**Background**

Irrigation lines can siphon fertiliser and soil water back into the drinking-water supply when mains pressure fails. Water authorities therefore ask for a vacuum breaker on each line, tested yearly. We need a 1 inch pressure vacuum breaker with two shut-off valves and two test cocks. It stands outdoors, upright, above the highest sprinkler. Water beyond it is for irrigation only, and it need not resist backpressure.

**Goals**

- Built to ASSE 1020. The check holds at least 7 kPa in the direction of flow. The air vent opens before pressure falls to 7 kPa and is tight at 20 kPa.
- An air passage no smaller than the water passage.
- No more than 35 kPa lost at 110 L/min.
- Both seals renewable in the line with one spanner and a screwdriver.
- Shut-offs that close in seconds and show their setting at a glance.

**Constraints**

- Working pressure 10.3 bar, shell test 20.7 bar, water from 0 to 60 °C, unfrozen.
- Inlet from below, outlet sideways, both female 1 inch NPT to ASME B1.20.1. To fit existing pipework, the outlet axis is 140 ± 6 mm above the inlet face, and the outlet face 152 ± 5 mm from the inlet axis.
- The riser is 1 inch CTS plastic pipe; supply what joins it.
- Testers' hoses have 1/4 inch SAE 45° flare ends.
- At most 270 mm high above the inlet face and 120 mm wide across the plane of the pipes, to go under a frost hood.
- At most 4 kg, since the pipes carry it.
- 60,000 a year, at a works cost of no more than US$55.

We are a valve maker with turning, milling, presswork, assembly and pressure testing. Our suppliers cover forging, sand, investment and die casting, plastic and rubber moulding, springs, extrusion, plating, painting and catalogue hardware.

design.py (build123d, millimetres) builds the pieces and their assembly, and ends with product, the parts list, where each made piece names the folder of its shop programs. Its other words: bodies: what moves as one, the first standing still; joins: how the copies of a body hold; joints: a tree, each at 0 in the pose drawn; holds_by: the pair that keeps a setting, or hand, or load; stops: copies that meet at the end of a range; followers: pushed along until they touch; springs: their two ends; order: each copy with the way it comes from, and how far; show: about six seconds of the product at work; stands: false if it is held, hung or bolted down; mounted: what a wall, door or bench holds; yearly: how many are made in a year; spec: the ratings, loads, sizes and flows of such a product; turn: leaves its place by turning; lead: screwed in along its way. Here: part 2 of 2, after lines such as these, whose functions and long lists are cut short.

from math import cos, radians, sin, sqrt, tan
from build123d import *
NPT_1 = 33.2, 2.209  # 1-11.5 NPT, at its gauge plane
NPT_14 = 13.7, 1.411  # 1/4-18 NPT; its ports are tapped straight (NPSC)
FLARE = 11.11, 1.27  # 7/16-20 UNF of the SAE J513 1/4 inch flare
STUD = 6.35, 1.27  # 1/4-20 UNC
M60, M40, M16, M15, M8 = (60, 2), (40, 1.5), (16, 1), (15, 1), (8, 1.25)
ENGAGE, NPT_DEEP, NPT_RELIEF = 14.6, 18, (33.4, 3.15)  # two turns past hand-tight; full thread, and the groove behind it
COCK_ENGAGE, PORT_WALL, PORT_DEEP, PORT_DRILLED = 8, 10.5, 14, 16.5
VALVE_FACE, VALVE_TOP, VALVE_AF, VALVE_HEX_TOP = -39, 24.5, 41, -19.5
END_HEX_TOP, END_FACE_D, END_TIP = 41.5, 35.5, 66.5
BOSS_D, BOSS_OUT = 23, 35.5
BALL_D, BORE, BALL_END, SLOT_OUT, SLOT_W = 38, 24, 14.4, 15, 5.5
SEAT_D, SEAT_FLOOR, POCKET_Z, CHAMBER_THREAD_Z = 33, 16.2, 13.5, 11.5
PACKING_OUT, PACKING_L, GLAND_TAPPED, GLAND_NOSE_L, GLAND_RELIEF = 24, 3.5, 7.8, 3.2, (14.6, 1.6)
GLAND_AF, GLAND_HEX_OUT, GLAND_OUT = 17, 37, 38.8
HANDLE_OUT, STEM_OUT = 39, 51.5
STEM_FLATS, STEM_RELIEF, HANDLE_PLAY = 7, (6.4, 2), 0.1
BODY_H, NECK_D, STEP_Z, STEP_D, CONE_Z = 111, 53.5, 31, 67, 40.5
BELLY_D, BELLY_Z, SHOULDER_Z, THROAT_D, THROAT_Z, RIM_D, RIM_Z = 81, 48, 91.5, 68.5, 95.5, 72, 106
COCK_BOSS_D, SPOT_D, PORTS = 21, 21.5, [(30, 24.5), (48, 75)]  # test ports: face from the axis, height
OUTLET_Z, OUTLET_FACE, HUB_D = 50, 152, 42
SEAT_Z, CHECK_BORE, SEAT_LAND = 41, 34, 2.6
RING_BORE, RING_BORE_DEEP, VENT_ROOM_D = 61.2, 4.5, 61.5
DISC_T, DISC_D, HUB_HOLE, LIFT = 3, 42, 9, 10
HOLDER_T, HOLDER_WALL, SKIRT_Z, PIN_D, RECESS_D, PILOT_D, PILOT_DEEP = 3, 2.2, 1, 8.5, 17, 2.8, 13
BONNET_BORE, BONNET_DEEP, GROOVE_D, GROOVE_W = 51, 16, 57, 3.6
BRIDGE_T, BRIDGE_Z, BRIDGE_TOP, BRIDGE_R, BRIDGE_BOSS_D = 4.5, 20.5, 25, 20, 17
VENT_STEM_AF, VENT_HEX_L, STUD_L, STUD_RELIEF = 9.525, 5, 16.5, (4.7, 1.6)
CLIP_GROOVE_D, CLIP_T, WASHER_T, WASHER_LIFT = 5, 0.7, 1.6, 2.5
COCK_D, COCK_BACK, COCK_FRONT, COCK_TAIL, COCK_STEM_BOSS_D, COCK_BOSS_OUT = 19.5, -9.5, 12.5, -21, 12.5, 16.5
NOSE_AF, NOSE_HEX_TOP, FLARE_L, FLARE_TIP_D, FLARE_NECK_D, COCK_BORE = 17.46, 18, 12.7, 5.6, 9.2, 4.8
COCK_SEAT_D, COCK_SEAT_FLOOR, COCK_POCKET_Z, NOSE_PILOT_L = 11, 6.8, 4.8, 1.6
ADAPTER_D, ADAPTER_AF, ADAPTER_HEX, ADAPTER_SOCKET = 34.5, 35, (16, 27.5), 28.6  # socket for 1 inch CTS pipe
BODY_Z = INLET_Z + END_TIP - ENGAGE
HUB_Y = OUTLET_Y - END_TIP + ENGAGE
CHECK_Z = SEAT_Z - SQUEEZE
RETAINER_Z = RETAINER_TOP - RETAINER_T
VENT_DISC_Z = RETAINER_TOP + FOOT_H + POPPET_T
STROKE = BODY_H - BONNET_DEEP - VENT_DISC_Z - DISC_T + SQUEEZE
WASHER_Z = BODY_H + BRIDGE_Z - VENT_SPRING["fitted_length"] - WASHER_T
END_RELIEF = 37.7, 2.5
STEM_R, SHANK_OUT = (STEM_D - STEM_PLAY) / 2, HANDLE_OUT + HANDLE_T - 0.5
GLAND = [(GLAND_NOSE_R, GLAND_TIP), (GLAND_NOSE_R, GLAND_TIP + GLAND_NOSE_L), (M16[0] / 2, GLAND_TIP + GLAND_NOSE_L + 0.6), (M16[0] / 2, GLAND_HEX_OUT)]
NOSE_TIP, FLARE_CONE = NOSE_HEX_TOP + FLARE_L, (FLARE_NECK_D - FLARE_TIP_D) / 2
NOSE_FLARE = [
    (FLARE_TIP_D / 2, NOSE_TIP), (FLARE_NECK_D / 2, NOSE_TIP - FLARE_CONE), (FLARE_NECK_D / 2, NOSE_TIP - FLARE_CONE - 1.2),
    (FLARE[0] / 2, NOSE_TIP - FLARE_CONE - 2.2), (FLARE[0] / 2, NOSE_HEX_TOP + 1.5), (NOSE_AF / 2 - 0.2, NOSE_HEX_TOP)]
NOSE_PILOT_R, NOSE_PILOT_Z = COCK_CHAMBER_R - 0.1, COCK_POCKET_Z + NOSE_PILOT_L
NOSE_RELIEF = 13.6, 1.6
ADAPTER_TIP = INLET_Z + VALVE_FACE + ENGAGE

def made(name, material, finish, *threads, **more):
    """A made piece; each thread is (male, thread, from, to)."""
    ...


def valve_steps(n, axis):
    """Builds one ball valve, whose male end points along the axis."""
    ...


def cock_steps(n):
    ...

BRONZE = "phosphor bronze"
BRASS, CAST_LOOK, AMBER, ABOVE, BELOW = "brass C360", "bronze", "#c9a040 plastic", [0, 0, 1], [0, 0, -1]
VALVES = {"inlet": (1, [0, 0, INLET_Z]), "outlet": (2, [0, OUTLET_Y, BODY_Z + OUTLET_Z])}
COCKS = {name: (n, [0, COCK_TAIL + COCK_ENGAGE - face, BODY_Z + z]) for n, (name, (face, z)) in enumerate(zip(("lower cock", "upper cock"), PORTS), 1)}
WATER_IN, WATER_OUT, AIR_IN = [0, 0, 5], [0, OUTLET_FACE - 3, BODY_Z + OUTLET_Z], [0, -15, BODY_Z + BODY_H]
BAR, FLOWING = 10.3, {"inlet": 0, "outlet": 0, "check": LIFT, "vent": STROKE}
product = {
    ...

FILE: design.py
    "pieces": {
        **made("Body", BRONZE, CAST_LOOK, (False, NPT_1, [0, 0, 0], [0, 0, NPT_DEEP]), (False, NPT_1, [0, HUB_Y, OUTLET_Z], [0, HUB_Y - NPT_DEEP, OUTLET_Z]),
               (False, M60, [0, 0, BODY_H - RING_BORE_DEEP], [0, 0, THROAT_Z]), *[(False, NPT_14, [0, -face, z], [0, PORT_WALL - face, z]) for face, z in PORTS]),
        **made("Check disc", "rubber NBR", "black rubber"),  # 55 Shore A
        **made("Disc holder", "acetal (POM)", "black plastic"),

        **made("Check guide", "acetal (POM)", "white plastic"),
        **made("Check spring", "stainless steel 304", "stainless steel"),  # both springs are hard-drawn wire
        **made("Retainer", "brass C260", "brass"),
        **made("Poppet", "PPSU", AMBER),
        **made("Vent disc", "rubber NBR", "black rubber"),  # 80 Shore A
        **made("Bonnet", "PPSU", AMBER, (True, M60, [0, 0, 2 - BONNET_DEEP], [0, 0, -GROOVE_W])),
        **made("Vent stem", BRASS, "brass", (True, STUD, [0, 0, STUD_L], [0, 0, VENT_HEX_L + STUD_RELIEF[1]])),
        **made("Vent spring", "stainless steel 304", "stainless steel"),
        **made("Canopy", "brass C260", "#d6922c brass"),
        **made("Valve body", BRONZE, CAST_LOOK, (False, NPT_1, [0, 0, VALVE_FACE], [0, 0, VALVE_FACE + NPT_DEEP]), (False, M40, [0, 0, VALVE_TOP], [0, 0, CHAMBER_THREAD_Z]),
               (False, M16, [-BOSS_OUT, 0, 0], [GLAND_TAPPED - BOSS_OUT, 0, 0])),
        **made("End piece", BRONZE, CAST_LOOK, (True, NPT_1, [0, 0, END_TIP], [0, 0, END_HEX_TOP + 3]), (True, M40, [0, 0, POCKET_Z], [0, 0, VALVE_TOP - END_RELIEF[1]])),
        **made("Ball", BRASS, "chrome"),
        **made("Seat", "PTFE", "white plastic", flexible=True),
        **made("Valve stem", BRASS, "brass", (True, M8, [0, 0, STEM_OUT], [0, 0, SHANK_OUT + STEM_RELIEF[1]])),
        **made("Thrust washer", "PTFE", "white plastic"),
        **made("Packing", "PTFE", "white plastic"),
        **made("Gland", BRASS, "brass", (True, M16, [0, 0, GLAND[1][1]], [0, 0, GLAND_HEX_OUT - GLAND_RELIEF[1]])),
        **made("Handle", "structural steel S355", "zinc steel"),  # cold-forming strip S355MC
        **made("Grip", "PVC", "#2f3152 plastic"),
        **made("Cock body", BRONZE, CAST_LOOK, (True, NPT_14, [0, 0, COCK_TAIL], [0, 0, COCK_BACK - 2]), (False, M15, [0, 0, COCK_FRONT], [0, 0, COCK_POCKET_Z])),
        **made("Flare nose", BRASS, "brass", (True, M15, [0, 0, NOSE_PILOT_Z], [0, 0, COCK_FRONT - NOSE_RELIEF[1]]), (True, FLARE, [0, 0, NOSE_FLARE[2][1]], [0, 0, NOSE_HEX_TOP + 2])),
        **made("Cock ball", BRASS, "brass"),
        **made("Cock seat", "PTFE", "white plastic", flexible=True),
        **made("Cock stem", BRASS, "brass"),
        "Check screw": {"bought": "TAPPING 3.5x13", "material": "stainless steel 304", "finish": "stainless steel"},
        "Bonnet O-ring": {"bought": "ORING 57x2.6", "material": "rubber NBR"},
        "Cock O-ring": {"bought": "ORING 4.5x1.5", "material": "rubber NBR"},
        "Spring washer": {"bought": "ISO7089 M8", "material": "stainless steel 304", "finish": "stainless steel"},
        "E-ring": {"bought": "DIN6799 5", "material": "stainless steel 304", "finish": "stainless steel"},
        "Handle nut": {"bought": "ISO7040 M8", "finish": "zinc steel"},
        "Canopy nut": {"bought": "nylon-insert nut 1/4-20 UNC", "material": "stainless steel 304", "finish": "stainless steel", "grams": 3,
                       "threads": [{"male": False, "d": STUD[0], "pitch": STUD[1], "from": [0, 0, 0], "to": [0, 0, 8]}]},
        "Pipe adapter": {"bought": "CPVC male adapter, 1 inch CTS socket x 1 NPT", "material": "PVC", "finish": "#e6e0cd plastic", "grams": 27,
                         "threads": [{"male": True, "d": NPT_1[0], "pitch": NPT_1[1], "from": [0, 0, ADAPTER_TIP], "to": [0, 0, ADAPTER_HEX[1] + 1]}]},
    },
    "bodies": {
        "frame": ["Body-1"],
        "check": ["Disc holder-1", "Check disc-1", "Check guide-1", "Check screw-1"],
        "poppet": ["Poppet-1", "Vent disc-1"],
        "washer": ["Spring washer-1"],
        **{name: [f"Valve stem-{n}", f"Ball-{n}", f"Handle-{n}", f"Grip-{2 * n - 1}", f"Grip-{2 * n}", f"Handle nut-{n}"] for name, (n, _) in VALVES.items()},
        **{name: [f"Cock stem-{n}", f"Cock ball-{n}", f"Cock O-ring-{n}"] for name, (n, _) in COCKS.items()},
    },
    "joins": [
        *[[f"Grip-{n}", f"Handle-{(n + 1) // 2}", "overmould"] for n in (1, 2, 3, 4)],
        ["Bonnet-1", "Vent stem-1", "overmould"],
        # anaerobic sealant seals and locks these threads
        *[[f"{a}-{n}", b.format(n), "glue"] for n in (1, 2) for a, b in (("End piece", "Body-1"), ("End piece", "Valve body-{}"), ("Cock body", "Body-1"), ("Flare nose", "Cock body-{}"))],
    ],
    "joints": [
        {"name": "check", "type": "slide", "on": "frame", "moves": "check", "at": [0, 0, BODY_Z + SEAT_Z], "axis": ABOVE, "range": [0, LIFT], "holds_by": "load"},
        {"name": "vent", "type": "slide", "on": "frame", "moves": "poppet", "at": [0, 0, BODY_Z + VENT_DISC_Z], "axis": ABOVE, "range": [0, STROKE], "holds_by": "load"},
        {"name": "washer", "type": "slide", "on": "frame", "moves": "washer", "at": [0, 0, BODY_Z + WASHER_Z], "axis": ABOVE, "range": [0, WASHER_LIFT]},  # the poppet lifts it at the end of its stroke
        *[{"name": name, "type": "hinge", "on": "frame", "moves": name, "at": at, "axis": [1, 0, 0], "range": [0, 90], "holds_by": [f"Packing-{n}", f"Valve stem-{n}"]} for name, (n, at) in VALVES.items()],
        *[{"name": name, "type": "hinge", "on": "frame", "moves": name, "at": at, "axis": [1, 0, 0], "holds_by": [f"Cock O-ring-{n}", f"Cock body-{n}"]} for name, (n, at) in COCKS.items()],
    ],
    "stops": [
        {"joint": "check", "at": 0, "between": ["Check disc-1", "Body-1"]},
        {"joint": "check", "at": LIFT, "between": ["Disc holder-1", "Retainer-1"]},
        {"joint": "vent", "at": 0, "between": ["Poppet-1", "Retainer-1"]},
        {"joint": "vent", "at": STROKE, "between": ["Vent disc-1", "Bonnet-1"]},
        *[{"joint": name, "at": angle, "between": [f"Handle-{n}", f"Valve body-{n}"]} for name, (n, _) in VALVES.items() for angle in (0, 90)],
    ],
    "followers": [{"joint": "washer", "between": ["Spring washer-1", "Poppet-1"], "toward": -1}],
    "springs": [
        {"copy": "Check spring-1", "from": ["frame", [0, 0, BODY_Z + RETAINER_Z]], "to": ["check", [0, 0, BODY_Z + CHECK_Z + DISC_T + HOLDER_T]]},
        {"copy": "Vent spring-1", "from": ["frame", [0, 0, BODY_Z + BODY_H + BRIDGE_Z]], "to": ["washer", [0, 0, BODY_Z + WASHER_Z + WASHER_T]]},
    ],

    "order": [
        *valve_steps(1, ABOVE), *valve_steps(2, [0, -1, 0]), *cock_steps(1), *cock_steps(2),
        {"group": "check", "steps": [{"put": ["Disc holder-1"]}, *[{"put": [name], "from": BELOW, "travel": 30} for name in ("Check disc-1", "Check guide-1", "Check screw-1")]]},
        {"group": "poppet", "steps": [{"put": ["Poppet-1"]}, {"put": ["Vent disc-1"], "from": ABOVE, "travel": 30}]},
        {"group": "bonnet", "steps": [
            {"put": ["Vent stem-1"]}, {"put": ["Bonnet-1"], "from": ABOVE, "travel": 50},
            *[{"put": [name], "from": BELOW, "travel": 40} for name in ("Vent spring-1", "Spring washer-1", "Bonnet O-ring-1")],
            {"put": ["E-ring-1"], "from": [0, -1, 0], "travel": 15}]},
        {"put": ["Body-1"]},
        {"put": ["@cock 1", "@cock 2"], "from": [0, -1, 0], "travel": 20},
        {"put": ["@valve 1"], "from": BELOW, "travel": 25},
        {"put": ["@valve 2"], "from": [0, 1, 0], "travel": 25},
        {"put": ["@check"], "from": ABOVE, "travel": 90},
        {"put": ["Check spring-1"], "from": ABOVE, "travel": 70},
        {"put": ["Retainer-1"], "turn": {"at": [0, 1000, BODY_Z + RETAINER_Z], "axis": [1, 0, 0], "angle": 0.33},
         "path": [[0, 0, -0.25], [0, 0, 55]], "lead": 1, "at": [0, 0, BODY_Z + RETAINER_Z]},
        *[{"put": [name], "from": ABOVE, "travel": 50} for name in ("@poppet", "@bonnet", "Canopy-1", "Canopy nut-1")],
        {"put": ["Pipe adapter-1"], "from": BELOW, "travel": 20},  # the installer seals it with PTFE tape
    ],
    "show": [
        {"move": {"inlet": 90, "outlet": 90}, "seconds": 1.2},
        {"move": {"inlet": 0, "check": LIFT, "vent": STROKE}, "seconds": 1.2},
        {"move": {"outlet": 0}, "seconds": 1},
        {"move": {"inlet": 90, "outlet": 90, "check": 0}, "seconds": 1.2},
        {"move": {"lower cock": 90, "upper cock": 90, "vent": 0}, "seconds": 1},
        {"move": {"inlet": 0, "outlet": 0, "lower cock": 0, "upper cock": 0}, "seconds": 1},
    ],
    "stands": False,
    "mounted": ["Pipe adapter-1", "Valve body-2"],  # by the supply and the outlet pipe
    "spec": {
        "size": [102, None, 275], "grams": 2700,
        "mates": [["Valve body-1", "1 NPT"], ["Valve body-2", "1 NPT"], ["Flare nose-1", "7/16-20"], ["Flare nose-2", "7/16-20"]],
        "loads": [{"in": "Body-1", "bar": BAR}, {"in": "Valve body-1", "bar": BAR}],
        "flows": [
            *[{"of": "water", "bar": BAR, "in": WATER_IN, "out": WATER_OUT, "bore": BORE, "open": FLOWING, "shut": {**FLOWING, **shut}} for shut in ({"inlet": 90}, {"outlet": 90})],
            {"of": "water", "bar": BAR, "in": WATER_OUT, "out": WATER_IN, "open": FLOWING, "shut": {**FLOWING, "check": 0}},  # the check shuts against backflow
            {"of": "water", "bar": BAR, "in": WATER_OUT, "out": AIR_IN, "open": {"vent": 0}, "shut": FLOWING},  # the vent spits until its poppet is up
            *[{"of": "water", "bar": BAR, "in": WATER_IN, "out": [0, y - NOSE_TIP + 2, z], "bore": COCK_BORE, "open": {**FLOWING, name: 90}, "shut": FLOWING} for name, (_, (_, y, z)) in COCKS.items()],
            # The vent is a ring, as wide as the stroke, with over twice the pipe's area
            {"of": "air", "bar": 0.1, "in": AIR_IN, "out": WATER_OUT, "bore": STROKE, "open": {"vent": 0}}],
    },
}
